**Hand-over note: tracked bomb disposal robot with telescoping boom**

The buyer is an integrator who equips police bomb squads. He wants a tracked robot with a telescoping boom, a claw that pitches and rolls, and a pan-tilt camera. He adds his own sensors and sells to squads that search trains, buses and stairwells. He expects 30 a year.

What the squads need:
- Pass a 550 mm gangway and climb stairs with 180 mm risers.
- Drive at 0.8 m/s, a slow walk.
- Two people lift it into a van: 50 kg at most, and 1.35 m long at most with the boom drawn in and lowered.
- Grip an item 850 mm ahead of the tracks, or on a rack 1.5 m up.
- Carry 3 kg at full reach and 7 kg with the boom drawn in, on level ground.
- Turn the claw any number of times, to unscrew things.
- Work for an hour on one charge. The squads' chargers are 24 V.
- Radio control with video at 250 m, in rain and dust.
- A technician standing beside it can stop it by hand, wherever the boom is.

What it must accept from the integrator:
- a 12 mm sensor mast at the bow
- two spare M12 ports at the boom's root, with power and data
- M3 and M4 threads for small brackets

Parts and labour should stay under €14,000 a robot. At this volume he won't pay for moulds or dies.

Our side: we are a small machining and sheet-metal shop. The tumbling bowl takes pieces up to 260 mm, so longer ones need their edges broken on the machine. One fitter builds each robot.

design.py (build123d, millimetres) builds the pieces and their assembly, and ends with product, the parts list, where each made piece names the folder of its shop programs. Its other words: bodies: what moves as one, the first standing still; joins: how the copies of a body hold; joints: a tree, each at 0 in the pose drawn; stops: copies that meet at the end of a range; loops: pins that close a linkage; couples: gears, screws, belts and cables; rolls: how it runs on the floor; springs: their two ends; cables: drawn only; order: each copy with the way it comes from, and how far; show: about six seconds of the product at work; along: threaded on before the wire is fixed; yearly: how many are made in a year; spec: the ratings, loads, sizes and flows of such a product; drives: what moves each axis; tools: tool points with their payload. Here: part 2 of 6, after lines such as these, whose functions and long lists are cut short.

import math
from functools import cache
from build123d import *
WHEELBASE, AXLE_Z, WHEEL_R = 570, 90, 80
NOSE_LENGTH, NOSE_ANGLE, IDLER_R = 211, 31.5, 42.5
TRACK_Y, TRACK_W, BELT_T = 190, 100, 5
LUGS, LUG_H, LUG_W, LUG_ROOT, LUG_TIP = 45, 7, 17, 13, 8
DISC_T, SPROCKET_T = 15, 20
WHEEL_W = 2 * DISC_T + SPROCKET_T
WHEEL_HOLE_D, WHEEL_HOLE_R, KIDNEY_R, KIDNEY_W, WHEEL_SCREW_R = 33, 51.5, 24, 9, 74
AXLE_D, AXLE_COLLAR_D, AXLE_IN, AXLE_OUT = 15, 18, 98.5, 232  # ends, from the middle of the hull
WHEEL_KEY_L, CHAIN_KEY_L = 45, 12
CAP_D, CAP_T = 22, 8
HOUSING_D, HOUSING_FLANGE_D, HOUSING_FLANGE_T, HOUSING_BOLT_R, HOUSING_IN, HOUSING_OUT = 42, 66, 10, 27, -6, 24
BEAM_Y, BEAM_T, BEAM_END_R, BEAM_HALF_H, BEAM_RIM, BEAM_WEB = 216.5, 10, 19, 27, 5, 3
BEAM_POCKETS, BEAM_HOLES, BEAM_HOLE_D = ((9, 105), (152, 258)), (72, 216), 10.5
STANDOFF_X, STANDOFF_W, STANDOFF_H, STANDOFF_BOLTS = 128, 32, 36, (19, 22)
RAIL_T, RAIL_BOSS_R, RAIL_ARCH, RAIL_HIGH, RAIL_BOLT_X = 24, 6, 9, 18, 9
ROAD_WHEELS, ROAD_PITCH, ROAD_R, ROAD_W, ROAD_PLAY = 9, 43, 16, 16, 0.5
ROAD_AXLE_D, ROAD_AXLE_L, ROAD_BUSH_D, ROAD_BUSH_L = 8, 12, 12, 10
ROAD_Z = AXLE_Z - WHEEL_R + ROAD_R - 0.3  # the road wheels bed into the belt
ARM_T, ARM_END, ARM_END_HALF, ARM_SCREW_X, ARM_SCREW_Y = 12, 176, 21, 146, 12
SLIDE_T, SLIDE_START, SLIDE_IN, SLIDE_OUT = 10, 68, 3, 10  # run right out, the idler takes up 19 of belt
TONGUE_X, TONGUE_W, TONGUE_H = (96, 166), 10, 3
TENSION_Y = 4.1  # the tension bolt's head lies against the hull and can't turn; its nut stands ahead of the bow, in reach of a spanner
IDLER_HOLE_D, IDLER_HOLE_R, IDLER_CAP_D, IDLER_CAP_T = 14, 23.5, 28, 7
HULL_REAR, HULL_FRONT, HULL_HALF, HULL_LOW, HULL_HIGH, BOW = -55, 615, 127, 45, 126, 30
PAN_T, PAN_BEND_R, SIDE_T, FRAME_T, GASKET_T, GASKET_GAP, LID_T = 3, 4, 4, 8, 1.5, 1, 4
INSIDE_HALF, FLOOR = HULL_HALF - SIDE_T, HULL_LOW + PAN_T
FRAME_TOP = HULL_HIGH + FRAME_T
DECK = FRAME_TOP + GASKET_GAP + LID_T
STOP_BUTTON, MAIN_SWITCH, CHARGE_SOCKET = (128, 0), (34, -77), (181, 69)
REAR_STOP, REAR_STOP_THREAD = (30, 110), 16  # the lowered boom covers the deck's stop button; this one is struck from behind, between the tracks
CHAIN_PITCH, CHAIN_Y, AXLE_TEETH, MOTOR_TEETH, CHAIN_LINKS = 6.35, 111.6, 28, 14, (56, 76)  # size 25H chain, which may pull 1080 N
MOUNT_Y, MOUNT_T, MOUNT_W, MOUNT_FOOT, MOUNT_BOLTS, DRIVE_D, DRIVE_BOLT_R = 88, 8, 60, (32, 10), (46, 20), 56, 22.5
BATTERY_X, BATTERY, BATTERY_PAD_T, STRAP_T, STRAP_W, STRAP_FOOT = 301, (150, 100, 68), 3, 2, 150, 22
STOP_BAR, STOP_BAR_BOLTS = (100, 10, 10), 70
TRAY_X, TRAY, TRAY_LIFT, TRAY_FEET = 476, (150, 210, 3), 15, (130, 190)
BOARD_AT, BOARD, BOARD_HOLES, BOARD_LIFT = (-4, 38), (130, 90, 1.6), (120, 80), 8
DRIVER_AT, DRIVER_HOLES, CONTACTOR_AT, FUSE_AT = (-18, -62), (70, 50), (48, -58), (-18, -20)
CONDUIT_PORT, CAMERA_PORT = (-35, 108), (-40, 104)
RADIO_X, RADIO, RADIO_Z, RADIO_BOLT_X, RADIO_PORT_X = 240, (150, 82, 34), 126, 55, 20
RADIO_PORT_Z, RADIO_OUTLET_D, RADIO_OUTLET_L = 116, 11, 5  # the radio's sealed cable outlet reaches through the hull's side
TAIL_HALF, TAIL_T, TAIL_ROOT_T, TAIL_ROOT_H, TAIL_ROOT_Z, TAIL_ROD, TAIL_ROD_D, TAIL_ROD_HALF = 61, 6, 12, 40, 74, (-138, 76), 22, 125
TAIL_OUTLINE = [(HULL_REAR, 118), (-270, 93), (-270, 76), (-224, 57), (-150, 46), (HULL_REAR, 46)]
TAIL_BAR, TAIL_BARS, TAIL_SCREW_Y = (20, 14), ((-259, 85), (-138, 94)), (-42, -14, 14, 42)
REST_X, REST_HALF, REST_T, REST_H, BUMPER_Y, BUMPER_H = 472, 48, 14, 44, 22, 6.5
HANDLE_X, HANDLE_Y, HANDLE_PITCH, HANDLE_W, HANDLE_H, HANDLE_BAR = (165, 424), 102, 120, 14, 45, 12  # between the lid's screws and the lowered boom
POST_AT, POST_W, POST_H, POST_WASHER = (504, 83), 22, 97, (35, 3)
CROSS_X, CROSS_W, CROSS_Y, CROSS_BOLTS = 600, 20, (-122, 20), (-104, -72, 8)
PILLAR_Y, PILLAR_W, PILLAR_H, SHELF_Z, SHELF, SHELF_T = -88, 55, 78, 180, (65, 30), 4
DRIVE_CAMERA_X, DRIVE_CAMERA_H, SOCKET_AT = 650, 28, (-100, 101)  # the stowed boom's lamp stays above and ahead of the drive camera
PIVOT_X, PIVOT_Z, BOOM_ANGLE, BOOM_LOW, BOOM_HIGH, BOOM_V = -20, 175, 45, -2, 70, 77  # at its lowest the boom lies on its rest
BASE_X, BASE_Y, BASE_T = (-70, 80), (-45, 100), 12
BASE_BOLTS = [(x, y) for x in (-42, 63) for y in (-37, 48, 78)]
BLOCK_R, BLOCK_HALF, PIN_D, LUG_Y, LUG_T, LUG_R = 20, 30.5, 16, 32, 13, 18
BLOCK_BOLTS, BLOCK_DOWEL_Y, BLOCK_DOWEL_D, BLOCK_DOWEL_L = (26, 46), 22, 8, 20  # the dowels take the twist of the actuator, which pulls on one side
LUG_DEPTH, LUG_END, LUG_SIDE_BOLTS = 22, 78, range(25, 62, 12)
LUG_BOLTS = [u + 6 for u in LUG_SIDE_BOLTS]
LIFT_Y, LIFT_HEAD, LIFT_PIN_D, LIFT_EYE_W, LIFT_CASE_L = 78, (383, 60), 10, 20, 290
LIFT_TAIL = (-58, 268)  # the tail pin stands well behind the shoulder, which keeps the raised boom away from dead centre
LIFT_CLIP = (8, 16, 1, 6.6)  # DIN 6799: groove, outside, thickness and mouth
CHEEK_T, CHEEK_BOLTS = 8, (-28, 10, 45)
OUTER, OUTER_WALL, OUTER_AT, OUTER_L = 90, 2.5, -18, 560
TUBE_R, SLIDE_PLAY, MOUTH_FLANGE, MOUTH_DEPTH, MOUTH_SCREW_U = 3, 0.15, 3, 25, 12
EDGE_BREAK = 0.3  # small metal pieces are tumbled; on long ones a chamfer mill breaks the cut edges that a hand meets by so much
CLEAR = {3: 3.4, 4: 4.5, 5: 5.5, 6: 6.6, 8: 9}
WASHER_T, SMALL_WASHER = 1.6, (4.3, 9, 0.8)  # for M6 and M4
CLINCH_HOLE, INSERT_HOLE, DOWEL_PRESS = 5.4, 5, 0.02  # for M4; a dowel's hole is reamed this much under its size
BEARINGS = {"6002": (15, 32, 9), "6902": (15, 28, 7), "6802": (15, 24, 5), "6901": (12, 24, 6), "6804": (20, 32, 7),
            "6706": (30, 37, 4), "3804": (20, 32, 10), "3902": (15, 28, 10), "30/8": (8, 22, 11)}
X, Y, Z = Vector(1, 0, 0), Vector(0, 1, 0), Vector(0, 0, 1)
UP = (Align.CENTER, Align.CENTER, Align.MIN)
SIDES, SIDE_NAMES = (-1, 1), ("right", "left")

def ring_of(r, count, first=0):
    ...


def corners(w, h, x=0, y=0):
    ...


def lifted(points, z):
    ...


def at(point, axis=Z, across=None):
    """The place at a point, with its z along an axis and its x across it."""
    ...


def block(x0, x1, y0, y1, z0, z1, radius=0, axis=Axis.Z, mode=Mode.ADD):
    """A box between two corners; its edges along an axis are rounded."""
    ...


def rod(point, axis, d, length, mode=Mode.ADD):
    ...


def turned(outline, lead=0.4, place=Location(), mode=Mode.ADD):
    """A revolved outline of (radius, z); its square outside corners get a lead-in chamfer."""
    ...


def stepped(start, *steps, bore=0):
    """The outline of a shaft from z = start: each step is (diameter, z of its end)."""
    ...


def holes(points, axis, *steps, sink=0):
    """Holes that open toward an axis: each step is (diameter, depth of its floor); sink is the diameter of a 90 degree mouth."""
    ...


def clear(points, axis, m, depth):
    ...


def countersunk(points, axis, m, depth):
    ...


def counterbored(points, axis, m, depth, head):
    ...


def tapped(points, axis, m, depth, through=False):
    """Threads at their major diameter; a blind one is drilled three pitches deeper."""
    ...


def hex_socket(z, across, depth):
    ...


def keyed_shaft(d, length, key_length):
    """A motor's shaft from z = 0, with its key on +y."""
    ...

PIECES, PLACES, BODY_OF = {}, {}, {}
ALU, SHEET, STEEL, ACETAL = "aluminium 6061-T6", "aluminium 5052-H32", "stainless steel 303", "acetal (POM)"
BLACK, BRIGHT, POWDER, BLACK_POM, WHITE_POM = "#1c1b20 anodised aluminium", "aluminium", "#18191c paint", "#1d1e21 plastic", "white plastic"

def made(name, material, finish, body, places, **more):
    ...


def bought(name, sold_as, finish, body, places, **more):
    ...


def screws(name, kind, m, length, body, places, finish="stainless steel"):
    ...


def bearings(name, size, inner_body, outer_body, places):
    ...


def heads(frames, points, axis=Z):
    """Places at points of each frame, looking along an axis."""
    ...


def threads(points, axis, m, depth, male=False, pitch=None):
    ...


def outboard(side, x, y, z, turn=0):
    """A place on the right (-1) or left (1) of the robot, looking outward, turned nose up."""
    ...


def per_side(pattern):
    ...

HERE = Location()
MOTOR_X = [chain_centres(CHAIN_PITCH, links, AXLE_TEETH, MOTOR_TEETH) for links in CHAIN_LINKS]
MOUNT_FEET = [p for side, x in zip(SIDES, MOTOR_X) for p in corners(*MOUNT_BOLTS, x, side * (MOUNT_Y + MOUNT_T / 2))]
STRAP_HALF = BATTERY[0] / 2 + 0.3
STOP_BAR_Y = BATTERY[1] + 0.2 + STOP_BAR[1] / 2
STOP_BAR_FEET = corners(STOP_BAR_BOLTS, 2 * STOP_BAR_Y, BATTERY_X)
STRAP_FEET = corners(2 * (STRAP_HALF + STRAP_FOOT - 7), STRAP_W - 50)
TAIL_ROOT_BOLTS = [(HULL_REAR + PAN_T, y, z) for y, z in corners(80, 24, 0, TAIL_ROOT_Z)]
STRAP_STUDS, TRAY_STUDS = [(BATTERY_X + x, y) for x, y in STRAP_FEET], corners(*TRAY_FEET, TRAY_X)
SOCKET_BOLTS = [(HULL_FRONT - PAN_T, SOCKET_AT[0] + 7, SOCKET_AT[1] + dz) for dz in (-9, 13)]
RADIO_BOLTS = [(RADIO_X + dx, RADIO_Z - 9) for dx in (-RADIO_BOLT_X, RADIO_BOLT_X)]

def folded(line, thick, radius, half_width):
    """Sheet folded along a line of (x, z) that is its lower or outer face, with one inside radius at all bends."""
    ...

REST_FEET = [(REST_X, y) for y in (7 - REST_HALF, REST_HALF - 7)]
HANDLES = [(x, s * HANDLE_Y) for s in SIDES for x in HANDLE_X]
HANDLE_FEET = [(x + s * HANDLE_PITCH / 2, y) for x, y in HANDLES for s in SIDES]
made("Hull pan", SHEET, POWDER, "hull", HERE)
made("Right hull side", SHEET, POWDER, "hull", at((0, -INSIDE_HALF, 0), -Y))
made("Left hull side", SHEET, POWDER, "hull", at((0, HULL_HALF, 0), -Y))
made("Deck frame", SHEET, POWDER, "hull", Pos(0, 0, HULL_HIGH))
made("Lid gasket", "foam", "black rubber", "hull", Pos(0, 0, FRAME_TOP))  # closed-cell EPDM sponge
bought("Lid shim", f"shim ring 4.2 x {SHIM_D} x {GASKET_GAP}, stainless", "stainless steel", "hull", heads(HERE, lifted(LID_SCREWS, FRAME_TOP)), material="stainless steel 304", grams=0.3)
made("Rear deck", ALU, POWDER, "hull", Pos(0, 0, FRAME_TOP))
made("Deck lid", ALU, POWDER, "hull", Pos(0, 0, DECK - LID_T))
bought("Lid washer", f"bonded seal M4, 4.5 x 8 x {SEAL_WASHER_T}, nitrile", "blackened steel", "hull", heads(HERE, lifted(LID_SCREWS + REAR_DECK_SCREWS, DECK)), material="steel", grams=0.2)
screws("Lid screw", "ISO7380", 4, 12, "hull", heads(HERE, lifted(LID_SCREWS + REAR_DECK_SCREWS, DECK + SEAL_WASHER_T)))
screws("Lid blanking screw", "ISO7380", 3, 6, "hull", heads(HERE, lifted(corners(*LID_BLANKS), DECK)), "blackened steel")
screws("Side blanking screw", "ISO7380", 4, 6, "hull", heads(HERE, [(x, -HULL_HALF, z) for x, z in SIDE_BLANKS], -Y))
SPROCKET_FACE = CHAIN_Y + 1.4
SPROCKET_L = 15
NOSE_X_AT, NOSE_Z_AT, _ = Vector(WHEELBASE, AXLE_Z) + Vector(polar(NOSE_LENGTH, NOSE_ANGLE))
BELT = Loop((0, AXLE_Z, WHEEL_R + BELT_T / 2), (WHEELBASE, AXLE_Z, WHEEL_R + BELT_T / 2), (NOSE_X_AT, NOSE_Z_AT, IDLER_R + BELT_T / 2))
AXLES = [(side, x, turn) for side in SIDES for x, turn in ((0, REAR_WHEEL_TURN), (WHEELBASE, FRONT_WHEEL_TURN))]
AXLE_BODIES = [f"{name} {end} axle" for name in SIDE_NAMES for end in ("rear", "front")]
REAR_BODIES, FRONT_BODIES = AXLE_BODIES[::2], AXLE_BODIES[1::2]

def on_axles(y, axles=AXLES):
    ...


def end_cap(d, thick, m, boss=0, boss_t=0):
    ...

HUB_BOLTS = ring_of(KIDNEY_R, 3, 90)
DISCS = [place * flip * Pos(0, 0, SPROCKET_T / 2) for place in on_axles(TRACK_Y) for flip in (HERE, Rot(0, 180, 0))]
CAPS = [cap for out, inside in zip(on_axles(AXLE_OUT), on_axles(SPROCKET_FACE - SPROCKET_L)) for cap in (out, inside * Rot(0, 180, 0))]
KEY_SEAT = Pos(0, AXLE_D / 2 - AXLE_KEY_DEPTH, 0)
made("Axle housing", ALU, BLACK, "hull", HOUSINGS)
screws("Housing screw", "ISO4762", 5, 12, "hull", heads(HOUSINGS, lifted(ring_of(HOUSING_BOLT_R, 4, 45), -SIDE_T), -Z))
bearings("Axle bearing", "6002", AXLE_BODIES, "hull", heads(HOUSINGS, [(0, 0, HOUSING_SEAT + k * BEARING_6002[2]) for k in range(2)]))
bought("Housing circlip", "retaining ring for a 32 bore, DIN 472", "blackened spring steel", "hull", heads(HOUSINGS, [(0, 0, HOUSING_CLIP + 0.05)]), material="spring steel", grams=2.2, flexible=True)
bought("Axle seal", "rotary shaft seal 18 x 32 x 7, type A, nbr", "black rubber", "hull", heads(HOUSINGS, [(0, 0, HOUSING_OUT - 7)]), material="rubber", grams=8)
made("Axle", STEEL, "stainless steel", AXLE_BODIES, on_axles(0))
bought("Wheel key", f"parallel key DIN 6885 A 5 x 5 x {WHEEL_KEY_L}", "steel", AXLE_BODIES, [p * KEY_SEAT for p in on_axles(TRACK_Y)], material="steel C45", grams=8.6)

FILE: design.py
bought("Chain key", f"parallel key DIN 6885 A 5 x 5 x {CHAIN_KEY_L}", "steel", REAR_BODIES, [p * KEY_SEAT for p in on_axles(SPROCKET_FACE - SPROCKET_L / 2 + 1, AXLES[::2])], material="steel C45", grams=2)
made("Rear sleeve", ALU, BRIGHT, REAR_BODIES, on_axles(SPROCKET_FACE, AXLES[::2]))
made("Front sleeve", ALU, BRIGHT, FRONT_BODIES, on_axles(SPROCKET_FACE - SPROCKET_L, AXLES[1::2]))
made("Axle collar", STEEL, "stainless steel", AXLE_BODIES, on_axles(BEAM_Y + BEAM_T + 1.5))
made("Axle cap", STEEL, "stainless steel", AXLE_BODIES, CAPS)
screws("Axle cap screw", "ISO10642", 6, 16, AXLE_BODIES, heads(CAPS, [(0, 0, CAP_T)]))
made("Wheel sprocket", ACETAL, BLACK_POM, AXLE_BODIES, on_axles(TRACK_Y - SPROCKET_T / 2))
made("Wheel hub", ALU, BLACK, AXLE_BODIES, PLACES["Wheel sprocket"])
screws("Hub screw", "ISO10642", 6, 18, AXLE_BODIES, heads(PLACES["Wheel sprocket"], lifted(HUB_BOLTS, 0), -Z))
made("Wheel disc", ACETAL, BLACK_POM, AXLE_BODIES, DISCS)
screws("Wheel screw", "ISO4762", 4, 40, AXLE_BODIES, heads(DISCS, lifted(ring_of(WHEEL_SCREW_R, 3), DISC_T - 6)), "blackened steel")
bought("Track", f"chevron conveyor belt EP 250/2, {TRACK_W} x {BELT_T}, laced endless to {BELT.length:.0f}, with {LUGS} screwed drive lugs", "#34363b rubber", "hull",
       [at((0, side * TRACK_Y, 0), -Y) for side in SIDES], material="rubber NR", grams=1370)


# ================================================================ side frames
STANDOFF_L = BEAM_Y - HULL_HALF
BEAM_BOLTS = [p for x in (-STANDOFF_X, STANDOFF_X) for p in corners(*STANDOFF_BOLTS, x)]
ROAD_X = [ROAD_PITCH * (k - ROAD_WHEELS // 2) for k in range(ROAD_WHEELS)]
RAIL_TOP = AXLE_Z - STANDOFF_H / 2 - ROAD_Z
RAIL_AT = TRACK_Y - HULL_HALF


def beam_edge(x):
    """Half the beam's height at x from its middle."""
    return BEAM_HALF_H - (BEAM_HALF_H - BEAM_END_R) * max(0, abs(x) - STANDOFF_X / 2) / (WHEELBASE - STANDOFF_X) * 2


def make_beam():
    with BuildPart() as beam:
        with BuildSketch():
            stations = (-WHEELBASE / 2, -STANDOFF_X / 2, STANDOFF_X / 2, WHEELBASE / 2)
            Polygon(*[(x, -beam_edge(x)) for x in stations], *[(x, beam_edge(x)) for x in stations[::-1]], align=None)
            with GridLocations(WHEELBASE, 0, 2, 1):
                Circle(BEAM_END_R)
        extrude(amount=BEAM_T)
        with BuildSketch(Plane.XY.offset(BEAM_T)) as pockets:
            for x0, x1 in [*BEAM_POCKETS, *[(-b, -a) for a, b in BEAM_POCKETS]]:
                Polygon((x0, BEAM_RIM - beam_edge(x0)), (x1, BEAM_RIM - beam_edge(x1)), (x1, beam_edge(x1) - BEAM_RIM), (x0, beam_edge(x0) - BEAM_RIM), align=None)
            fillet(pockets.vertices(), 5.5)
        extrude(amount=BEAM_WEB - BEAM_T, mode=Mode.SUBTRACT)
        holes([(s * x, 0, BEAM_WEB) for x in BEAM_HOLES for s in SIDES], Z, (BEAM_HOLE_D, BEAM_WEB), sink=BEAM_HOLE_D + 2 * EDGE_BREAK)
        holes([(s * WHEELBASE / 2, 0, BEAM_T) for s in SIDES], Z, (17, BEAM_T))
        countersunk(lifted(BEAM_BOLTS, BEAM_T), Z, 4, BEAM_T)
    return beam.part


def make_standoff():
    with BuildPart() as standoff:
        Box(STANDOFF_W, STANDOFF_L, STANDOFF_H, align=(Align.CENTER, Align.MIN, Align.CENTER))
        block(-12.5, 12.5, 20, RAIL_AT - 7, -STANDOFF_H / 2, STANDOFF_H / 2 - 3, 6.5, mode=Mode.SUBTRACT)
        tapped([(0, 0, dz) for dz in (-10, 10)], -Y, 6, 14)
        tapped([(x, STANDOFF_L, z) for x, z in corners(*STANDOFF_BOLTS)], Y, 4, 12)
        counterbored([(x, RAIL_AT, STANDOFF_H / 2) for x in (-RAIL_BOLT_X, RAIL_BOLT_X)], Z, 5, STANDOFF_H, 6)
    return standoff.part


def make_rail():
    with BuildPart() as rail:  # it hangs over the lugs, and is arched between its wheels, where the ground can lift the belt
        with BuildSketch() as outline:
            Rectangle(2 * (ROAD_X[-1] + RAIL_BOSS_R), RAIL_HIGH, align=(Align.CENTER, Align.MIN))
            with Locations(*[(s * STANDOFF_X, RAIL_TOP / 2) for s in SIDES]):
                Rectangle(STANDOFF_W, RAIL_TOP)
            fillet(outline.vertices().filter_by(lambda v: abs(v.Y - RAIL_HIGH) < 0.1), 6)
            with GridLocations(ROAD_PITCH, 0, ROAD_WHEELS - 1, 1):
                RectangleRounded(ROAD_PITCH - 2 * RAIL_BOSS_R, 2 * RAIL_ARCH, 8, mode=Mode.SUBTRACT)
            with GridLocations(ROAD_PITCH, 0, ROAD_WHEELS, 1):
                Circle(RAIL_BOSS_R)
            with Locations(*[(s * STANDOFF_X, RAIL_HIGH + 3) for s in SIDES]):
                RectangleRounded(STANDOFF_W - 10, 16, 6, mode=Mode.SUBTRACT)
        extrude(amount=RAIL_T / 2, both=True)
        tapped([(x, 0, RAIL_T / 2) for x in ROAD_X], Z, 6, RAIL_T, True)
        tapped([(s * STANDOFF_X + dx, RAIL_TOP, 0) for s in SIDES for dx in (-RAIL_BOLT_X, RAIL_BOLT_X)], Y, 5, 12)
    return rail.part


def make_road_wheel():
    bore, lip, hub = ROAD_BUSH_D / 2, ROAD_AXLE_D / 2 + 0.5, ROAD_AXLE_L - ROAD_PLAY - 0.2
    with BuildPart() as wheel:
        # Its lip lies between the bush and the axle's head, so that the wheel can't creep off
        turned([(bore, 0), (ROAD_R, 0), (ROAD_R, ROAD_W), (7, ROAD_W), (7, hub), (lip, hub), (lip, ROAD_BUSH_L), (bore, ROAD_BUSH_L)], 1)
    return wheel.part


def make_road_axle():
    with BuildPart() as screw:
        turned(stepped(-11, (6, -2.6), (4.58, 0), (ROAD_AXLE_D - 0.03, ROAD_AXLE_L), (13, ROAD_AXLE_L + 5.5)), 0.2)
        hex_socket(ROAD_AXLE_L + 5.5, 4, 3.3)
    return screw.part


def arm_edge(x):
    return HOUSING_FLANGE_D / 2 - (HOUSING_FLANGE_D / 2 - ARM_END_HALF) * x / ARM_END


def make_nose_arm():
    with BuildPart() as arm:
        with BuildSketch() as outline:
            Polygon((0, -arm_edge(0)), (ARM_END, -ARM_END_HALF), (ARM_END, ARM_END_HALF), (0, arm_edge(0)), align=None)
            fillet(outline.vertices().group_by(Axis.X)[-1], 6)
            Circle(HOUSING_FLANGE_D / 2)
        extrude(amount=ARM_T)
        with BuildSketch(Plane.XY.offset(ARM_T)) as pockets:
            for x0, x1 in ((62, 116), (122, 168)):
                Polygon((x0, 2), (x1, 2), (x1, arm_edge(x1) - 4), (x0, arm_edge(x0) - 4), align=None)
            fillet(pockets.vertices(), 4)
            mirror(about=Plane.XZ)
        extrude(amount=-4, mode=Mode.SUBTRACT)
        holes([(0, 0, ARM_T)], Z, (HOUSING_D + 0.2, ARM_T))
        clear(lifted(ring_of(HOUSING_BOLT_R, 4), ARM_T), Z, 5, ARM_T)
        tapped([(ARM_SCREW_X, s * ARM_SCREW_Y, ARM_T - 4) for s in SIDES], Z, 6, ARM_T - 4, True)
        block(TONGUE_X[0] - SLIDE_IN - 1, ARM_END + TONGUE_W, -TONGUE_W / 2 - 0.05, TONGUE_W / 2 + 0.05, 0, TONGUE_H + 0.2, 4, mode=Mode.SUBTRACT)  # the slide's groove
    return arm.part


def make_tension_slide():
    with BuildPart() as slide:
        with BuildSketch() as outline:
            Polygon((SLIDE_START, -9), (125, -ARM_END_HALF), (NOSE_LENGTH, -ARM_END_HALF), (NOSE_LENGTH, ARM_END_HALF), (125, ARM_END_HALF), (SLIDE_START, 9), align=None)
            with Locations((NOSE_LENGTH, 0)):
                Circle(ARM_END_HALF)
            with Locations(*[(ARM_SCREW_X + (SLIDE_IN - SLIDE_OUT) / 2, s * ARM_SCREW_Y) for s in SIDES]):
                SlotCenterToCenter(SLIDE_IN + SLIDE_OUT, CLEAR[6], mode=Mode.SUBTRACT)
        extrude(amount=SLIDE_T)
        # The tongue takes what strikes the idler across the arm: 1150 N there are 2100 N at its front end
        block(*TONGUE_X, -TONGUE_W / 2, TONGUE_W / 2, SLIDE_T, SLIDE_T + TONGUE_H, 4)
        holes([(NOSE_LENGTH, 0, SLIDE_T)], Z, (AXLE_D, SLIDE_T))
        clear([(SLIDE_START, 0, TENSION_Y)], -X, 5, 26)
    return slide.part


IDLER_SEAT, IDLER_BORE = WHEEL_W / 2 - 2, BEARINGS["6902"][1] - 0.08
IDLER_FOOT = HULL_HALF + SLIDE_T - TRACK_Y


def make_idler():
    half, seat, groove = WHEEL_W / 2, IDLER_SEAT - BEARINGS["6902"][2], IDLER_R - LUG_H - 1
    with BuildPart() as idler:
        side = [(11, seat), (IDLER_BORE / 2, seat), (IDLER_BORE / 2, half), (IDLER_R, half), (IDLER_R, SPROCKET_T / 2), (groove, SPROCKET_T / 2)]
        turned(side + [(r, -z) for r, z in reversed(side)], 0.6)
        holes(lifted(ring_of(IDLER_HOLE_R, 3, 60), half), Z, (IDLER_HOLE_D, WHEEL_W))
        holes(lifted(ring_of(IDLER_HOLE_R + 1, 3), half), Z, (5.5, 5))
    return idler.part


def make_idler_axle():
    with BuildPart() as axle:
        turned(stepped(IDLER_FOOT - SLIDE_T + 0.5, (AXLE_D - 0.02, IDLER_FOOT), (19, -IDLER_SEAT), (AXLE_D, IDLER_SEAT)), 0.5)
        tapped([(0, 0, IDLER_SEAT)], Z, 6, 12)
        tapped([(0, 0, IDLER_FOOT - SLIDE_T + 0.5)], -Z, 6, 12)
    return axle.part


def make_idler_cap():
    return end_cap(IDLER_CAP_D, IDLER_CAP_T, 6, 19, 2.5)


BEAMS = [outboard(side, WHEELBASE / 2, BEAM_Y, AXLE_Z) for side in SIDES]
STANDOFFS = [Pos(WHEELBASE / 2 + dx, side * HULL_HALF, AXLE_Z) * Rot(0, 0, 90 - 90 * side) for side in SIDES for dx in (-STANDOFF_X, STANDOFF_X)]
RAILS = [outboard(side, WHEELBASE / 2, TRACK_Y, ROAD_Z, 90 + 90 * side) for side in SIDES]
# The road wheels run in pairs, one on each side of the lugs
ROAD_SEATS = [rail * at((x, 0, s * RAIL_T / 2), Z * s) for rail in RAILS for s in (1, -1) for x in ROAD_X]
ROAD_BODIES = [f"{name} road wheel {k + 1}" for name in SIDE_NAMES for k in range(2 * ROAD_WHEELS)]
ARMS = [outboard(side, WHEELBASE, HULL_HALF + HOUSING_FLANGE_T, AXLE_Z, NOSE_ANGLE) for side in SIDES]
IDLERS = [outboard(side, NOSE_X_AT, TRACK_Y, NOSE_Z_AT, 30) for side in SIDES]
IDLER_CAPS = [idler * end for idler in IDLERS for end in (Pos(0, 0, IDLER_SEAT), at((0, 0, IDLER_FOOT - SLIDE_T), -Z))]
made("Standoff", ALU, BLACK, "hull", STANDOFFS)
screws("Standoff screw", "ISO4762", 6, 16, "hull", heads(STANDOFFS, [(0, -SIDE_T, dz) for dz in (-10, 10)], -Y))
made("Rail", ALU, BLACK, "hull", RAILS)
screws("Rail screw", "ISO4762", 5, 40, "hull", heads(STANDOFFS, [(x, RAIL_AT, STANDOFF_H / 2 - 6) for x in (-RAIL_BOLT_X, RAIL_BOLT_X)]), "blackened steel")
made("Road wheel", ACETAL, BLACK_POM, ROAD_BODIES, heads(ROAD_SEATS, [(0, 0, ROAD_PLAY)]))
bought("Road wheel bush", f"sintered bronze bush {ROAD_AXLE_D} x {ROAD_BUSH_D} x {ROAD_BUSH_L}", "bronze", ROAD_BODIES, PLACES["Road wheel"], material="sintered bronze", grams=4.2)
bought("Road axle", f"shoulder screw {ROAD_AXLE_D} x {ROAD_AXLE_L}, M6, ISO 7379, 12.9", "zinc steel", "hull", ROAD_SEATS,
       material="alloy steel 42CrMo4", grams=11.9, threads=threads([(0, 0, -2.6)], Z, 6, 8.4, True))
made("Beam", ALU, BLACK, "hull", BEAMS)
screws("Beam screw", "ISO10642", 4, 20, "hull", heads(BEAMS, lifted(BEAM_BOLTS, BEAM_T)), "grey steel")
bought("Beam bush", "flanged plain bush 15 x 17 x 12, flange 23, plastic", "dark grey plastic", "hull", heads(BEAMS, [(s * WHEELBASE / 2, 0, 0) for s in SIDES], -Z), material="PA6", grams=1.2)
made("Nose arm", ALU, BLACK, "hull", ARMS)
screws("Nose arm screw", "ISO7380", 5, 20, "hull", heads(ARMS, lifted(ring_of(HOUSING_BOLT_R, 4), ARM_T)))
made("Tension slide", ALU, BLACK, "hull", heads(ARMS, [(0, 0, -SLIDE_T)]))
screws("Slide screw", "ISO7380", 6, 18, "hull", heads(ARMS, [(ARM_SCREW_X, s * ARM_SCREW_Y, -SLIDE_T) for s in SIDES], -Z))
screws("Tension bolt", "ISO4017", 5, 50, "hull", heads(ARMS, [(HOUSING_FLANGE_D / 2 + 3.5, 0, TENSION_Y - SLIDE_T)], -X))
bought("Tension nut", "ISO4032 M5", "stainless steel", "hull", heads(ARMS, [(SLIDE_START, 0, TENSION_Y - SLIDE_T)], -X))
made("Idler", ACETAL, BLACK_POM, per_side("{} idler"), IDLERS)
made("Idler axle", STEEL, "stainless steel", "hull", IDLERS)
bearings("Idler bearing", "6902", "hull", per_side("{} idler"), [idler * at((0, 0, s * IDLER_SEAT), -Z * s) for idler in IDLERS for s in SIDES])
made("Idler cap", STEEL, "stainless steel", "hull", IDLER_CAPS)
screws("Idler cap screw", "ISO10642", 6, 16, "hull", heads(IDLER_CAPS, [(0, 0, IDLER_CAP_T)]), "blackened steel")


# ================================================================ track drives
DRIVE_BOLTS = ring_of(DRIVE_BOLT_R, 4, 45)
DRIVE_SHAFT_D, DRIVE_SET_Z = 12, -8


def make_motor_mount():
    sole, (width, height) = FLOOR - AXLE_Z, MOUNT_FOOT
    with BuildPart() as mount:  # its foot is bedded in sealant and covers the floor's slots; each of its screws holds 1200 N by friction, and the chain asks 370
        with BuildSketch():
            Circle(MOUNT_W / 2)
            Rectangle(MOUNT_W, -sole, align=(Align.CENTER, Align.MAX))
        extrude(amount=MOUNT_T)
        block(-MOUNT_W / 2, MOUNT_W / 2, sole, sole + height, (MOUNT_T - width) / 2, (MOUNT_T + width) / 2)
        holes([(0, 0, MOUNT_T)], Z, (28.1, MOUNT_T))
        clear(lifted(DRIVE_BOLTS, MOUNT_T), Z, 5, MOUNT_T)
        tapped([(x, sole, z) for x, z in corners(*MOUNT_BOLTS, 0, MOUNT_T / 2)], -Y, 6, height, True)
    return mount.part


def make_track_motor():
    with BuildPart() as motor:  # from the rear: encoder, spring brake, motor, planetary gearbox, pilot
        turned(stepped(-172, (40, -162), (DRIVE_D - 4, -142), (DRIVE_D - 2, -54), (DRIVE_D, 0), (28, 3)), 0.8)
        holes([(0, 0, 3)], Z, (DRIVE_SHAFT_D + 0.1, 3))
        holes(lifted(DRIVE_BOLTS, 0), Z, (5, 10))
    return motor.part


def make_track_motor_shaft():
    return keyed_shaft(DRIVE_SHAFT_D, SPROCKET_FACE - MOUNT_Y, SPROCKET_L - 1)


MOUNTS = [outboard(side, x, MOUNT_Y, AXLE_Z, 90 + 90 * side) for side, x in zip(SIDES, MOTOR_X)]
MOTOR_BODIES = per_side("{} motor shaft")
TRACK_MOTOR = "planetary gear motor 56 mm, 24 V 200 W, 18:1, 220 rpm, 7 N m, with keyed shaft, spring brake and encoder"
CHAIN_25 = (CHAIN_PITCH, 3.3, 3.1, 9, 6)
made("Motor mount", ALU, BRIGHT, "hull", MOUNTS)
bought("Mount washer", "ISO7089 M6", "stainless steel", "hull", heads(HERE, lifted(MOUNT_FEET, HULL_LOW), -Z))
screws("Mount screw", "ISO7380", 6, 16, "hull", heads(HERE, lifted(MOUNT_FEET, HULL_LOW - WASHER_T), -Z))
bought("Track motor", TRACK_MOTOR, "grey steel", "hull", MOUNTS, material="steel", grams=1750, threads=threads(lifted(DRIVE_BOLTS, 0), Z, 5, 10))
bought("Track motor shaft", TRACK_MOTOR, "steel", MOTOR_BODIES, MOUNTS, material="steel C45", grams=23)
screws("Track motor screw", "ISO4762", 5, 16, "hull", heads(MOUNTS, lifted(DRIVE_BOLTS, MOUNT_T)))
bought("Motor sprocket", f"sprocket 04C-1, {MOTOR_TEETH} teeth, bore {DRIVE_SHAFT_D}, keyway 4, set screw M4", "steel", MOTOR_BODIES, heads(MOUNTS, [(0, 0, CHAIN_Y - MOUNT_Y)]),
       material="steel C45", grams=30, threads=threads([(10.5, 0, DRIVE_SET_Z)], X, 4, 4.5))
screws("Motor sprocket screw", "ISO4026", 4, 5, MOTOR_BODIES, heads(MOUNTS, [(DRIVE_SHAFT_D / 2 + 5, 0, CHAIN_Y - MOUNT_Y + DRIVE_SET_Z)], X), "blackened steel")
bought("Axle sprocket", f"sprocket 04C-1, {AXLE_TEETH} teeth, bore 15, keyway 5", "steel", REAR_BODIES, on_axles(CHAIN_Y, AXLES[::2]), material="steel C45", grams=100)
bought("Right chain", f"roller chain 04CH-1, heavy simplex, {CHAIN_LINKS[0]} pitches", "grey steel", "hull", at((0, -CHAIN_Y, AXLE_Z), -Y), material="steel", grams=60)
bought("Left chain", f"roller chain 04CH-1, heavy simplex, {CHAIN_LINKS[1]} pitches", "grey steel", "hull", at((0, CHAIN_Y, AXLE_Z), -Y), material="steel", grams=82)


# ================================================================ batteries and electrics in the hull
BATTERY_Z = FLOOR + BATTERY_PAD_T
STRAP_H = BATTERY_PAD_T + BATTERY[2]
STRAP_LINE = [(s * x, z) for s, way in ((-1, 1), (1, -1)) for x, z in ((STRAP_HALF + STRAP_FOOT, 0), (STRAP_HALF, 0), (STRAP_HALF, STRAP_H))[::way]]
TRAY_TOP = Pos(TRAY_X, 0, FLOOR + TRAY_LIFT + TRAY[2])
CONTACTOR_BOLTS, FUSE_BOLTS = [(0, -24), (0, 24)], [(-30, 0), (30, 0)]


def make_battery():
    with BuildPart() as battery:
        block(-BATTERY[0] / 2, BATTERY[0] / 2, -BATTERY[1] / 2, BATTERY[1] / 2, 0, BATTERY[2], 4, Axis.Y)
    return battery.part


def make_battery_pad():
    with BuildPart() as pad:
        block(-BATTERY[0] / 2, BATTERY[0] / 2, -BATTERY[1], BATTERY[1], 0, BATTERY_PAD_T + 1, 5)
    return pad.part


def make_battery_stop():
    with BuildPart() as stop:
        Box(*STOP_BAR, align=UP)
        clear([(s * STOP_BAR_BOLTS / 2, 0, STOP_BAR[2]) for s in SIDES], Z, 4, STOP_BAR[2])
    return stop.part


def make_battery_strap():
    with BuildPart() as strap:
        folded(STRAP_LINE, STRAP_T, STRAP_T, STRAP_W / 2)
        holes(lifted(STRAP_FEET, STRAP_T), Z, (5, STRAP_T))
        for s in SIDES:
            block(-55, 55, s * 33 - 22, s * 33 + 22, STRAP_H, STRAP_H + STRAP_T, 8, mode=Mode.SUBTRACT)
    return strap.part


def make_tray():
    with BuildPart() as tray:
        block(-TRAY[0] / 2, TRAY[0] / 2, -TRAY[1] / 2, TRAY[1] / 2, -TRAY[2], 0, 6)
        clear(lifted(corners(*TRAY_FEET), 0), Z, 4, TRAY[2])
        block(BOARD_AT[0] - 52, BOARD_AT[0] + 52, BOARD_AT[1] - 32, BOARD_AT[1] + 46, -TRAY[2], 0, 8, mode=Mode.SUBTRACT)  # air for the main board
        tapped(lifted(corners(*BOARD_HOLES, *BOARD_AT) + corners(*DRIVER_HOLES, *DRIVER_AT), 0), Z, 3, TRAY[2], True)
        tapped([(x + dx, y + dy, 0) for (x, y), bolts in ((CONTACTOR_AT, CONTACTOR_BOLTS), (FUSE_AT, FUSE_BOLTS)) for dx, dy in bolts], Z, 3, TRAY[2], True)
    return tray.part


def make_tray_mount():
    with BuildPart() as mount:
        Cylinder(7.5, TRAY_LIFT, align=UP)
        holes([(0, 0, TRAY_LIFT)], Z, (4, 6))
        holes([(0, 0, 0)], -Z, (4, 6))
    return mount.part


@cache
def make_board_post(height, stud):
    with BuildPart() as post:
        with BuildSketch():
            RegularPolygon(2.5, 6, major_radius=False)
        extrude(amount=height)
        rod((0, 0, 0), -Z, 3, stud)
        holes([(0, 0, height)], Z, (3, height - 1.5))
    return post.part


def circuit_board(size, hole_pitch, hole):
    with BuildPart() as board:
        block(-size[0] / 2, size[0] / 2, -size[1] / 2, size[1] / 2, 0, size[2])
        holes(lifted(corners(*hole_pitch), size[2]), Z, (hole, size[2]))
    return board.part


def make_main_board():
    return circuit_board(BOARD, BOARD_HOLES, 3.2)


def make_track_driver():
    with BuildPart() as driver:
        block(-39, 39, -29, 29, 0, 3, 3)
        block(-30, 30, -28, 28, 3, 8)
        with Locations(*[(0, y, 8) for y in range(-26, 27, 13)]):
            Box(44, 3, 14, align=UP)
        block(24, 30, -24, 24, 8, 20)
        clear(lifted(corners(*DRIVER_HOLES), 3), Z, 3, 3)
    return driver.part


def make_contactor():
    with BuildPart() as contactor:
        block(-8, 8, -29, 29, 0, 3, 4)
        block(-16, 16, -17, 17, 0, 38, 3)
        clear(lifted(CONTACTOR_BOLTS, 3), Z, 3, 3)
    return contactor.part


def make_fuse_holder():
    with BuildPart() as holder:
        block(-35, 35, -8, 8, 0, 3, 4)
        block(-24, 24, -9, 9, 0, 22, 2)
        clear(lifted(FUSE_BOLTS, 3), Z, 3, 3)
    return holder.part


ON_DRIVER, ON_CONTACTOR, ON_FUSE, ON_BOARD = [TRAY_TOP * Pos(*xy) for xy in (DRIVER_AT, CONTACTOR_AT, FUSE_AT, BOARD_AT)]
made("Battery pad", "foam", "dark grey rubber", "hull", Pos(BATTERY_X, 0, FLOOR))
bought("Battery", "lithium iron phosphate battery 24 V 7.5 Ah, 50 A, with protection board and thermistor", "#2a4f8f plastic", "hull",
       [Pos(BATTERY_X, side * (BATTERY[1] / 2 + 0.05), BATTERY_Z) for side in SIDES], material="ABS", grams=1900)
made("Battery stop", ALU, BRIGHT, "hull", [Pos(BATTERY_X, side * STOP_BAR_Y, FLOOR) for side in SIDES])
for stud, length, feet in (("Battery stop stud", 20, STOP_BAR_FEET), ("Strap stud", 12, STRAP_STUDS), ("Tray stud", 8, TRAY_STUDS)):
    bought(stud, f"STUD M4x{length}", "stainless steel", "hull", heads(HERE, lifted(feet, HULL_LOW)))
bought("Battery stop nut", "ISO10511 M4", "stainless steel", "hull", heads(HERE, lifted(STOP_BAR_FEET, FLOOR + STOP_BAR[2])))
made("Battery strap", SHEET, BRIGHT, "hull", Pos(BATTERY_X, 0, FLOOR))
bought("Strap nut", "ISO10511 M4", "stainless steel", "hull", heads(HERE, lifted(STRAP_STUDS, FLOOR + STRAP_T)))
made("Tray", SHEET, BRIGHT, "hull", TRAY_TOP)
bought("Tray mount", "anti-vibration mount 15 x 15, steel inserts tapped M4 both ends", "black rubber", "hull", heads(HERE, lifted(TRAY_STUDS, FLOOR)),
       grams=7, threads=threads([(0, 0, TRAY_LIFT)], Z, 4, 6) + threads([(0, 0, 0)], -Z, 4, 6))
screws("Tray screw", "ISO7380", 4, 8, "hull", heads(TRAY_TOP, lifted(corners(*TRAY_FEET), 0)))
bought("Board post", "hexagon standoff M3 x 8, male-female", "brass", "hull", heads(ON_BOARD, lifted(corners(*BOARD_HOLES), 0)), material="brass", grams=1.4,
       threads=threads([(0, 0, BOARD_LIFT)], Z, 3, 6) + threads([(0, 0, 0)], Z, 3, 6, True))
made("Main board", "FR4", "green plastic", "hull", ON_BOARD * Pos(0, 0, BOARD_LIFT))
screws("Board screw", "ISO4762", 3, 6, "hull", heads(ON_BOARD, lifted(corners(*BOARD_HOLES), BOARD_LIFT + BOARD[2])))
bought("Track driver", "dual motor driver module 24 V, 2 x 25 A, 50 A peak, serial input", "#20242c paint", "hull", ON_DRIVER, material="aluminium", grams=100)
bought("Contactor", "power relay 24 V coil, contacts 80 A", "black plastic", "hull", ON_CONTACTOR, material="PA6", grams=70)
bought("Fuse holder", "two-way fuse holder with a 50 A MIDI fuse and a 5 A blade fuse", "red plastic", "hull", ON_FUSE, material="PA6", grams=35)
screws("Module screw", "ISO4762", 3, 6, "hull", heads(ON_DRIVER, lifted(corners(*DRIVER_HOLES), 3)) + heads(ON_CONTACTOR, lifted(CONTACTOR_BOLTS, 3)) + heads(ON_FUSE, lifted(FUSE_BOLTS, 3)))

# ================================================================ on the deck and round the hull
PANEL_THREAD = 12


def panel_part(*steps):
    """A switch or socket for a 12 hole: its threaded body hangs under z = 0."""
    with BuildPart() as part:
        turned(stepped(-16, (PANEL_THREAD, 0), *steps), 0.7)
    return part.part


def make_stop_button():
    return panel_part((44, 2), (15, 20), (11, 25))


def make_rear_stop_button():
    with BuildPart() as button:
        turned(stepped(-24, (REAR_STOP_THREAD - 1.5, -11), (REAR_STOP_THREAD, 0), (20, 5), (14, 13))[:-1] + [(15, 13), (15, 22), (11, 25.5), (0, 27)], 0.5)
    return button.part


def make_main_switch():
    return panel_part((18, 3), (14, 15), (9, 19))


def make_charge_socket():
    return panel_part((22, 2), (8, 3.5))


@cache
def make_panel_nut(thread):
    with BuildPart() as nut:
        with BuildSketch():
            RegularPolygon(thread / 2 + 2, 6, major_radius=False)
            Circle(thread / 2, mode=Mode.SUBTRACT)
        extrude(amount=3)
    return nut.part


def make_boom_rest():
    with BuildPart() as rest:
        with BuildSketch() as outline:
            Rectangle(2 * REST_HALF, REST_H, align=(Align.CENTER, Align.MIN))
            fillet(outline.vertices().group_by(Axis.Y)[-1], 14)
            with Locations((0, 19)):
                RectangleRounded(2 * REST_HALF - 28, 28, 7, mode=Mode.SUBTRACT)
        extrude(amount=REST_T / 2, both=True)
        tapped([(y, 0, 0) for _, y in REST_FEET], -Y, 5, 10)
        tapped([(s * BUMPER_Y, REST_H, 0) for s in SIDES], Y, 4, 6)
    return rest.part


def make_carrying_handle():
    room = HANDLE_H - HANDLE_BAR
    with BuildPart() as handle:
        with BuildSketch() as outline:
            Rectangle(HANDLE_PITCH + 16, HANDLE_H, align=(Align.CENTER, Align.MIN))
            fillet(outline.vertices().group_by(Axis.Y)[-1], 14)
            with Locations((0, room / 2 - 10)):
                RectangleRounded(HANDLE_PITCH - 16, room + 20, 8, mode=Mode.SUBTRACT)
        extrude(amount=HANDLE_W / 2, both=True)
        holes([(s * HANDLE_PITCH / 2, 0, 0) for s in SIDES], -Y, (5, 10))
    return handle.part


def make_bumper():
    with BuildPart() as bumper:
        turned([(0, -5), (2, -5), (2, 0), (9, 0), (9, 3), (6, BUMPER_H), (0, BUMPER_H)], 0)
    return bumper.part


def make_deck_post():
    with BuildPart() as post:
        Box(POST_W, POST_W, POST_H, align=UP)
        tapped([(0, 0, 0)], -Z, 6, 14)
    return post.part


def make_cross_tube():
    with BuildPart() as tube:
        block(-CROSS_W / 2, CROSS_W / 2, *CROSS_Y, 0, CROSS_W)
        block(2 - CROSS_W / 2, CROSS_W / 2 - 2, *CROSS_Y, 2, CROSS_W - 2, mode=Mode.SUBTRACT)
        clear([(0, y, CROSS_W) for y in CROSS_BOLTS], Z, 5, CROSS_W)
    return tube.part


SHELF_BOLTS = [(SHELF_T, y, -20) for y in (-7, 7)]
PILLAR_FOOT = FRAME_TOP + CROSS_W
DRIVE_CAMERA_BOLTS = [(0, y, 0) for y in (-12, 12)]


def make_camera_pillar():
    with BuildPart() as pillar:
        Box(CROSS_W, PILLAR_W, PILLAR_H, align=UP)
        counterbored([(0, y - PILLAR_Y, PILLAR_H) for y in CROSS_BOLTS[:2]], Z, 5, PILLAR_H, 25)
        tapped([(CROSS_W / 2, y, SHELF_Z - PILLAR_FOOT + z) for _, y, z in SHELF_BOLTS], X, 4, 10)
    return pillar.part


def make_camera_shelf():
    with BuildPart() as shelf:
        block(0, SHELF[0], -PILLAR_W / 2, PILLAR_W / 2, -SHELF_T, 0)
        block(0, SHELF_T, -PILLAR_W / 2, PILLAR_W / 2, -SHELF[1], 0)
        clear(SHELF_BOLTS, X, 4, SHELF_T)
        clear([(DRIVE_CAMERA_X - CROSS_X - CROSS_W / 2, y, 0) for _, y, _ in DRIVE_CAMERA_BOLTS], Z, 4, SHELF_T)
    return shelf.part


def make_drive_camera():
    lens = DRIVE_CAMERA_H
    with BuildPart() as camera:
        block(-14, 14, -25, 25, 0, 8)
        with BuildSketch(Plane.XZ.offset(21)):
            Polygon((-14, 0), (14, 0), (6, lens + 6), (-6, lens + 6), align=None)
        mirror(extrude(amount=4), Plane.XZ)
        rod((0, -22, lens), Y, 10, 44)
        turned([(0, -24), (14, -24), (19, -18), (19, 8), (20.5, 8), (20.5, 20), (16, 20), (16, 17), (0, 18.5)], 0.8, at((0, 0, lens), X))
        block(-20, 24, -16, 16, lens + 18, lens + 22, 4)
        holes(DRIVE_CAMERA_BOLTS, -Z, (4, 7))
    return camera.part


MAST_CLAMP = (19, -5, 0)


def make_mast_socket():
    with BuildPart() as socket:
        with BuildSketch() as outline:
            Rectangle(8, 28, align=(Align.MIN, Align.CENTER))
            with Locations((10, -5)):
                Circle(9)
            fillet(outline.vertices().sort_by_distance((8, 4))[0], 5.2)
        extrude(amount=20, both=True)
        holes([(10, -5, 20)], Z, (12.5, 32))
        tapped([MAST_CLAMP], X, 4, 4, True)
        tapped([(0, y - SOCKET_AT[0], z - SOCKET_AT[1]) for _, y, z in SOCKET_BOLTS], -X, 4, 14, True)
    return socket.part


RADIO_GUARD_BOLTS = [(x, z) for x in (-65, 65) for z in (-9, 9)]


def make_radio():
    with BuildPart() as radio:
        block(-RADIO[0] / 2, RADIO[0] / 2, -RADIO[2] / 2, RADIO[2] / 2, 0, RADIO[1], 4)
        rod((RADIO_PORT_X, RADIO_PORT_Z - RADIO_Z, 0), -Z, RADIO_OUTLET_D, RADIO_OUTLET_L)
        holes([(RADIO_X - x, z - RADIO_Z, 0) for x, z in RADIO_BOLTS], -Z, (4, 9))
        holes(lifted(RADIO_GUARD_BOLTS, RADIO[1]), Z, (4, 9))
    return radio.part


def make_radio_guard():
    with BuildPart() as guard:
        with BuildSketch() as outline:
            Polygon((-112, -16), (88, -16), (88, 19), (-66, 19), (-112, -8), align=None)
            fillet(outline.vertices(), 3)
        extrude(amount=3)
        clear(lifted(RADIO_GUARD_BOLTS, 3), Z, 4, 3)
    return guard.part


def make_conduit_elbow():
    with BuildPart() as elbow:
        turned(stepped(-9, (20, 0), (27, 4), (22, 14)), 0.6)
        with Locations((0, 0, 14)):
            Sphere(11.5)
        turned(stepped(0, (22, 18), (26, 36)), 1, at((0, 0, 14), Y + Z))
        rod((0, 0, -9), Z, 15, 23, Mode.SUBTRACT)
        rod((0, 0, 14), Y + Z, 18.5, 40, Mode.SUBTRACT)
    return elbow.part


ON_REST = at((REST_X, 0, DECK), X)
ON_SHELF = Pos(CROSS_X + CROSS_W / 2, PILLAR_Y, SHELF_Z)
ON_RADIO = outboard(1, RADIO_X, HULL_HALF, RADIO_Z, 180)
BUMPER, BUMPER_STUD = f"rubber bumper 18 x {BUMPER_H} with M4 stud", threads([(0, 0, 0)], Z, 4, 5, True)
PANEL_MALE = threads([(0, 0, 0)], Z, PANEL_THREAD, 10, True, 1)
bought("Stop button", "push-pull stop button, 12 mm bush, 2 break contacts 24 V 3 A, IP67", "black plastic", "hull", Pos(*STOP_BUTTON, DECK), grams=25, threads=PANEL_MALE)
bought("Rear stop button", "one-piece emergency stop button, 16 mm bush, 30 mm head, twist release, 2 break contacts 24 V 3 A, IP67", "#c0281e plastic", "hull", at((HULL_REAR, *REAR_STOP), -X),
       grams=18, threads=threads([(0, 0, 0)], Z, REAR_STOP_THREAD, 11, True, 1))
bought("Rear stop nut", "panel nut M16 x 1", "nickel", "hull", at((HULL_REAR + PAN_T, *REAR_STOP), X), material="brass", grams=3.5, threads=threads([(0, 0, 3)], Z, REAR_STOP_THREAD, 3, pitch=1))
bought("Main switch", "latching push switch with boot, 12 mm bush, 24 V 5 A, IP67", "black plastic", "hull", Pos(*MAIN_SWITCH, DECK), grams=15, threads=PANEL_MALE)
bought("Charge socket", "charging socket with cap, 12 mm bush, 30 V 5 A, IP67", "black plastic", "hull", Pos(*CHARGE_SOCKET, DECK), grams=12, threads=PANEL_MALE)
bought("Bow gland", "cable gland M12 x 1, black", "black plastic", "hull", at((HULL_FRONT, *CAMERA_PORT), X), material="PA6", grams=4, threads=threads([(0, 0, 0)], Z, 12, 8, True, 1))
bought("Panel nut", "panel nut M12 x 1", "nickel", "hull", heads(HERE, lifted([STOP_BUTTON, CHARGE_SOCKET], DECK - LID_T) + [(*MAIN_SWITCH, FRAME_TOP)], -Z) + [at((HULL_FRONT - PAN_T, *CAMERA_PORT), -X)],
       material="brass", grams=2.5, threads=threads([(0, 0, 3)], Z, PANEL_THREAD, 3, pitch=1))
bought("Conduit elbow", "45 degree conduit fitting M20, for 18 corrugated conduit", "black plastic", "hull", at((HULL_REAR, *CONDUIT_PORT), -X, -Y), material="PA6", grams=18,
       threads=threads([(0, 0, 0)], Z, 20, 9, True, 1.5))
bought("Conduit nut", "panel nut M20 x 1.5", "nickel", "hull", at((HULL_REAR + PAN_T, *CONDUIT_PORT), X), material="brass", grams=5, threads=threads([(0, 0, 3)], Z, 20, 3, pitch=1.5))
made("Boom rest", ALU, BLACK, "hull", ON_REST)
screws("Rest screw", "ISO7380", 5, 12, "hull", heads(HERE, lifted(REST_FEET, DECK - LID_T), -Z))
bought("Carrying handle", f"bridge handle, aluminium, {HANDLE_PITCH} between its M5 threads, {HANDLE_H} high", "black paint", "hull", [at((x, y, DECK), -Y) for x, y in HANDLES],
       material="aluminium", grams=98, threads=threads([(s * HANDLE_PITCH / 2, 0, 0) for s in SIDES], -Y, 5, 10))
screws("Handle screw", "ISO7380", 5, 12, "hull", heads(HERE, lifted(HANDLE_FEET, DECK - LID_T), -Z))
bought("Bumper", BUMPER, "black rubber", "hull", heads(ON_REST, [(s * BUMPER_Y, REST_H, 0) for s in SIDES], Y), grams=3, threads=BUMPER_STUD)
made("Deck post", ALU, BLACK, "hull", Pos(*POST_AT, DECK))
bought("Post washer", "large washer 6.4 x {} x {}, stainless".format(*POST_WASHER), "stainless steel", "hull", at((*POST_AT, DECK - LID_T), -Z), material="stainless steel 304", grams=22)
screws("Post screw", "ISO7380", 6, 18, "hull", at((*POST_AT, DECK - LID_T - POST_WASHER[1]), -Z))
made("Cross tube", ALU, BLACK, "hull", Pos(CROSS_X, 0, FRAME_TOP))
bought("Crush sleeve", "spacer sleeve 5.3 x 10 x 16, aluminium", BRIGHT, "hull", [Pos(CROSS_X, y, FRAME_TOP + 2) for y in CROSS_BOLTS], material="aluminium", grams=2.4)
screws("Cross tube screw", "ISO7380", 5, 30, "hull", Pos(CROSS_X, CROSS_BOLTS[2], PILLAR_FOOT))
made("Camera pillar", ALU, BLACK, "hull", Pos(CROSS_X, PILLAR_Y, PILLAR_FOOT))
screws("Pillar screw", "ISO4762", 5, 80, "hull", heads(HERE, [(CROSS_X, y, PILLAR_FOOT + PILLAR_H - 25) for y in CROSS_BOLTS[:2]]))
made("Camera shelf", ALU, BLACK, "hull", ON_SHELF)
screws("Shelf screw", "ISO7380", 4, 12, "hull", heads(ON_SHELF, SHELF_BOLTS, X))
bought("Drive camera", "wide-angle video camera in tilt bracket, 12 V 2 W, IP67", "black paint", "hull", Pos(DRIVE_CAMERA_X, PILLAR_Y, SHELF_Z), material="aluminium", grams=170,
       threads=threads(DRIVE_CAMERA_BOLTS, -Z, 4, 7))
screws("Drive camera screw", "ISO7380", 4, 10, "hull", heads(Pos(DRIVE_CAMERA_X, PILLAR_Y, SHELF_Z - SHELF_T), DRIVE_CAMERA_BOLTS, -Z))
made("Mast socket", ALU, BLACK, "hull", Pos(HULL_FRONT, *SOCKET_AT))
screws("Mast socket screw", "ISO7380", 4, 10, "hull", heads(HERE, SOCKET_BOLTS, -X))
screws("Mast clamp screw", "ISO7380", 4, 6, "hull", heads(PLACES["Mast socket"], [MAST_CLAMP], X))
bought("Radio", "data and video radio in sealed case, 12 V 8 W, 300 m", "black paint", "hull", ON_RADIO, material="aluminium", grams=520,
       threads=threads([(RADIO_X - x, z - RADIO_Z, 0) for x, z in RADIO_BOLTS], -Z, 4, 9) + threads(lifted(RADIO_GUARD_BOLTS, RADIO[1]), Z, 4, 9))
screws("Radio screw", "ISO7380", 4, 12, "hull", heads(HERE, [(x, INSIDE_HALF, z) for x, z in RADIO_BOLTS], -Y))
made("Radio guard", SHEET, POWDER, "hull", ON_RADIO * Pos(0, 0, RADIO[1]))
screws("Guard screw", "ISO7380", 4, 10, "hull", heads(ON_RADIO, lifted(RADIO_GUARD_BOLTS, RADIO[1] + 3)))


# ================================================================ stair tail
TAIL_MOUNTS = [(HULL_REAR - TAIL_ROOT_T / 2, TAIL_ROOT_Z + dz) for dz in (-15, 15)]
TAIL_SIDE_BOLTS = [(x + dx, z) for x, z in TAIL_BARS for dx in (-5.5, 5.5)]
SKID_T = 3
SKIDS = [(Vector(TAIL_OUTLINE[k]), Vector(TAIL_OUTLINE[k + 1])) for k in (2, 3)]
SKID_L = [44, 72]


def make_tail_side():
    with BuildPart() as side:
        with BuildSketch():
            Polygon(*TAIL_OUTLINE, align=None)
        extrude(amount=TAIL_T)
        holes([(*TAIL_ROD, TAIL_T)], Z, (TAIL_ROD_D + 0.2, TAIL_T))
        clear(lifted(TAIL_SIDE_BOLTS, TAIL_T), Z, 3, TAIL_T)
        clear(lifted(TAIL_MOUNTS, TAIL_T), Z, 4, TAIL_T)
    return side.part


def make_tail_root():
    with BuildPart() as root:
        Box(TAIL_ROOT_T, 2 * TAIL_HALF, TAIL_ROOT_H)
        tapped([(TAIL_ROOT_T / 2, y, z - TAIL_ROOT_Z) for _, y, z in TAIL_ROOT_BOLTS], X, 5, TAIL_ROOT_T, True)
        for s in SIDES:
            tapped([(0, s * TAIL_HALF, z - TAIL_ROOT_Z) for _, z in TAIL_MOUNTS], Y * s, 4, 12)
    return root.part


def tail_bar(through):
    with BuildPart() as bar:
        Box(TAIL_BAR[0], 2 * TAIL_HALF, TAIL_BAR[1])
        holes([(0, y, TAIL_BAR[1] / 2) for y in TAIL_SCREW_Y], Z, (CLEAR[4], TAIL_BAR[1] if through else 4))
        for s in SIDES:
            tapped([(dx, s * TAIL_HALF, 0) for dx in (-5.5, 5.5)], Y * s, 3, 8)
    return bar.part


def make_tail_end_bar():
    return tail_bar(False)


def make_tail_clamp_bar():
    return tail_bar(True)


def make_tail_rod():
    with BuildPart() as tail_rod:
        rod((0, -TAIL_ROD_HALF, 0), Y, TAIL_ROD_D, 2 * TAIL_ROD_HALF)
        tapped([(0, y, TAIL_ROD_D / 2) for y in TAIL_SCREW_Y], Z, 4, 12)
    return tail_rod.part


def skid(length):
    with BuildPart() as plate:
        block(0, length, -TAIL_HALF, TAIL_HALF, 0, SKID_T)
    return plate.part


def make_tail_toe():
    return skid(SKID_L[0])


def make_tail_skid():
    return skid(SKID_L[1])


def on_skid(k):
    start, end = SKIDS[k]
    way = (end - start).normalized()
    return Pos(end.X, 0, end.Y) * Rot(0, -math.degrees(math.atan2(way.Y, way.X)), 0) * Pos(-SKID_L[k] - 1, 0, 0)


SMOKED = "#8c8a80 clear plastic"
made("Tail root", ALU, BLACK, "hull", Pos(HULL_REAR - TAIL_ROOT_T / 2, 0, TAIL_ROOT_Z))
screws("Tail root screw", "ISO4762", 5, 12, "hull", heads(HERE, TAIL_ROOT_BOLTS, X))
made("Tail side", "PC", SMOKED, "hull", [at((0, y, 0), -Y) for y in (-TAIL_HALF, TAIL_HALF + TAIL_T)])
screws("Tail side screw", "ISO7380", 3, 12, "hull", [at((x, s * (TAIL_HALF + TAIL_T), z), Y * s) for s in SIDES for x, z in TAIL_SIDE_BOLTS], "blackened steel")
screws("Tail mounting screw", "ISO7380", 4, 16, "hull", [at((x, s * (TAIL_HALF + TAIL_T), z), Y * s) for s in SIDES for x, z in TAIL_MOUNTS], "blackened steel")
made("Tail end bar", ALU, BLACK, "hull", Pos(TAIL_BARS[0][0], 0, TAIL_BARS[0][1]))
made("Tail clamp bar", ALU, BLACK, "hull", Pos(TAIL_BARS[1][0], 0, TAIL_BARS[1][1]))
made("Tail rod", ALU, BLACK, "hull", Pos(TAIL_ROD[0], 0, TAIL_ROD[1]))
screws("Tail rod screw", "ISO7380", 4, 25, "hull", heads(HERE, [(TAIL_ROD[0], y, TAIL_BARS[1][1] + TAIL_BAR[1] / 2) for y in TAIL_SCREW_Y]))
made("Tail toe", "PC", SMOKED, "hull", on_skid(0))
made("Tail skid", "PC", SMOKED, "hull", on_skid(1))


# ================================================================ shoulder
BASE_TOP = DECK + BASE_T
BOOM = Pos(PIVOT_X, 0, PIVOT_Z) * Rot(0, -BOOM_ANGLE, 0)
TUBES = BOOM * Pos(0, 0, BOOM_V)
CHEEK_Y = [LIFT_Y + s * (LIFT_EYE_W + CHEEK_T) / 2 for s in SIDES]
BLOCK_FEET = corners(*BLOCK_BOLTS, PIVOT_X)
BLOCK_DOWELS = [(PIVOT_X, s * BLOCK_DOWEL_Y) for s in SIDES]
CHEEK_FEET = [(x, y) for y in CHEEK_Y for x in CHEEK_BOLTS]
TUBE_UNDER = BOOM_V - OUTER / 2
NUT_BAR = (8, 6)
NUT_BAR_V = (NUT_BAR[1] - OUTER) / 2 + OUTER_WALL


def make_shoulder_base():
    with BuildPart() as base:
        block(*BASE_X, *BASE_Y, 0, BASE_T, 5)
        counterbored(lifted(BASE_BOLTS, BASE_T), Z, 6, BASE_T, 6.5)
        counterbored(lifted(BLOCK_FEET, 0), -Z, 6, BASE_T, 6.5)
        holes(lifted(BLOCK_DOWELS, BASE_T), Z, (BLOCK_DOWEL_D - DOWEL_PRESS, BASE_T))
        counterbored(lifted(CHEEK_FEET, 0), -Z, 5, BASE_T, 6.5)
    return base.part


def make_pivot_block():
    with BuildPart() as pivot:
        with BuildSketch():
            Circle(BLOCK_R)
            Rectangle(2 * BLOCK_R, PIVOT_Z - BASE_TOP, align=(Align.CENTER, Align.MAX))
        extrude(amount=BLOCK_HALF, both=True)
        holes([(0, 0, BLOCK_HALF)], Z, (PIN_D + 2, 2 * BLOCK_HALF), sink=PIN_D + 3)
        tapped([(x - PIVOT_X, BASE_TOP - PIVOT_Z, y) for x, y in BLOCK_FEET], -Y, 6, 12)
        holes([(0, BASE_TOP - PIVOT_Z, y) for _, y in BLOCK_DOWELS], -Y, (BLOCK_DOWEL_D + 0.02, BLOCK_DOWEL_L / 2 + 1.5))
    return pivot.part


def make_cheek():
    tail = Vector(LIFT_TAIL) - Vector(0, BASE_TOP)
    with BuildPart() as cheek:
        with BuildSketch() as outline:
            Polygon((-48, 0), (BASE_X[1] - 2, 0), (BASE_X[1] - 2, 40), (16, 78), (tail.X + 14, 86), (tail.X + 14, tail.Y + 14), (tail.X - 14, tail.Y + 14), (tail.X - 14, 100), (-48, 56), align=None)
            fillet(outline.vertices().filter_by(lambda v: v.Y > 50), 12)
            with Locations((-2, 48)):
                Circle(18, mode=Mode.SUBTRACT)
            with Locations((36, 31)):
                Circle(10, mode=Mode.SUBTRACT)
        extrude(amount=CHEEK_T / 2, both=True)
        holes([tail + Z * CHEEK_T / 2], Z, (LIFT_PIN_D, CHEEK_T))
        tapped([(x, 0, 0) for x in CHEEK_BOLTS], -Y, 5, 12)
    return cheek.part


def make_boom_lug():
    foot = TUBE_UNDER - LUG_DEPTH
    with BuildPart() as lug:
        with BuildSketch() as outline:
            Polygon((-LUG_R, 0), (LUG_R, 0), (LUG_R, foot), (LUG_END, foot), (LUG_END, TUBE_UNDER), (-LUG_R, TUBE_UNDER), align=None)
            fillet(outline.vertices().sort_by_distance((LUG_R, foot))[0], 6.5)
            Circle(LUG_R)
        extrude(amount=LUG_T / 2, both=True)
        holes([(0, 0, LUG_T / 2)], Z, (PIN_D, LUG_T), sink=PIN_D + 1)
        clear([(u, TUBE_UNDER, 0) for u in LUG_BOLTS], Y, 5, LUG_DEPTH)
    return lug.part


def make_nut_bar():
    with BuildPart() as bar:
        block(LUG_SIDE_BOLTS[0] - 6, LUG_END, -NUT_BAR[0] / 2, NUT_BAR[0] / 2, 0, NUT_BAR[1], TUBE_R - OUTER_WALL, Axis.X)
        tapped([(u, 0, NUT_BAR[1]) for u in LUG_BOLTS], Z, 5, NUT_BAR[1], True)
        tapped([(u, NUT_BAR[0] / 2, NUT_BAR[1] / 2) for u in LUG_SIDE_BOLTS], Y, 3, NUT_BAR[0], True)
    return bar.part


def headed_pin(d, grip, head, groove, bore=0):
    """A pin with its head under z = 0 and a groove for a clip beyond its grip."""
    with BuildPart() as pin:
        turned(stepped(-2.5, (head, 0), (d - 0.03, grip + 0.1), (groove, grip + 1.2), (d - 0.03, grip + 3.5), bore=bore), 0.5)
    return pin.part


def make_shoulder_pin():
    return headed_pin(PIN_D, 2 * (LUG_Y + LUG_T), 20, 15.2, 10.5)


def make_lift_pin():
    return headed_pin(LIFT_PIN_D, LIFT_EYE_W + 2 * CHEEK_T, 14, LIFT_CLIP[0])


LIFT_A = Vector(LIFT_TAIL[0], LIFT_Y, LIFT_TAIL[1])
LIFT_B = (BOOM * Pos(LIFT_HEAD[0], LIFT_Y, LIFT_HEAD[1])).position
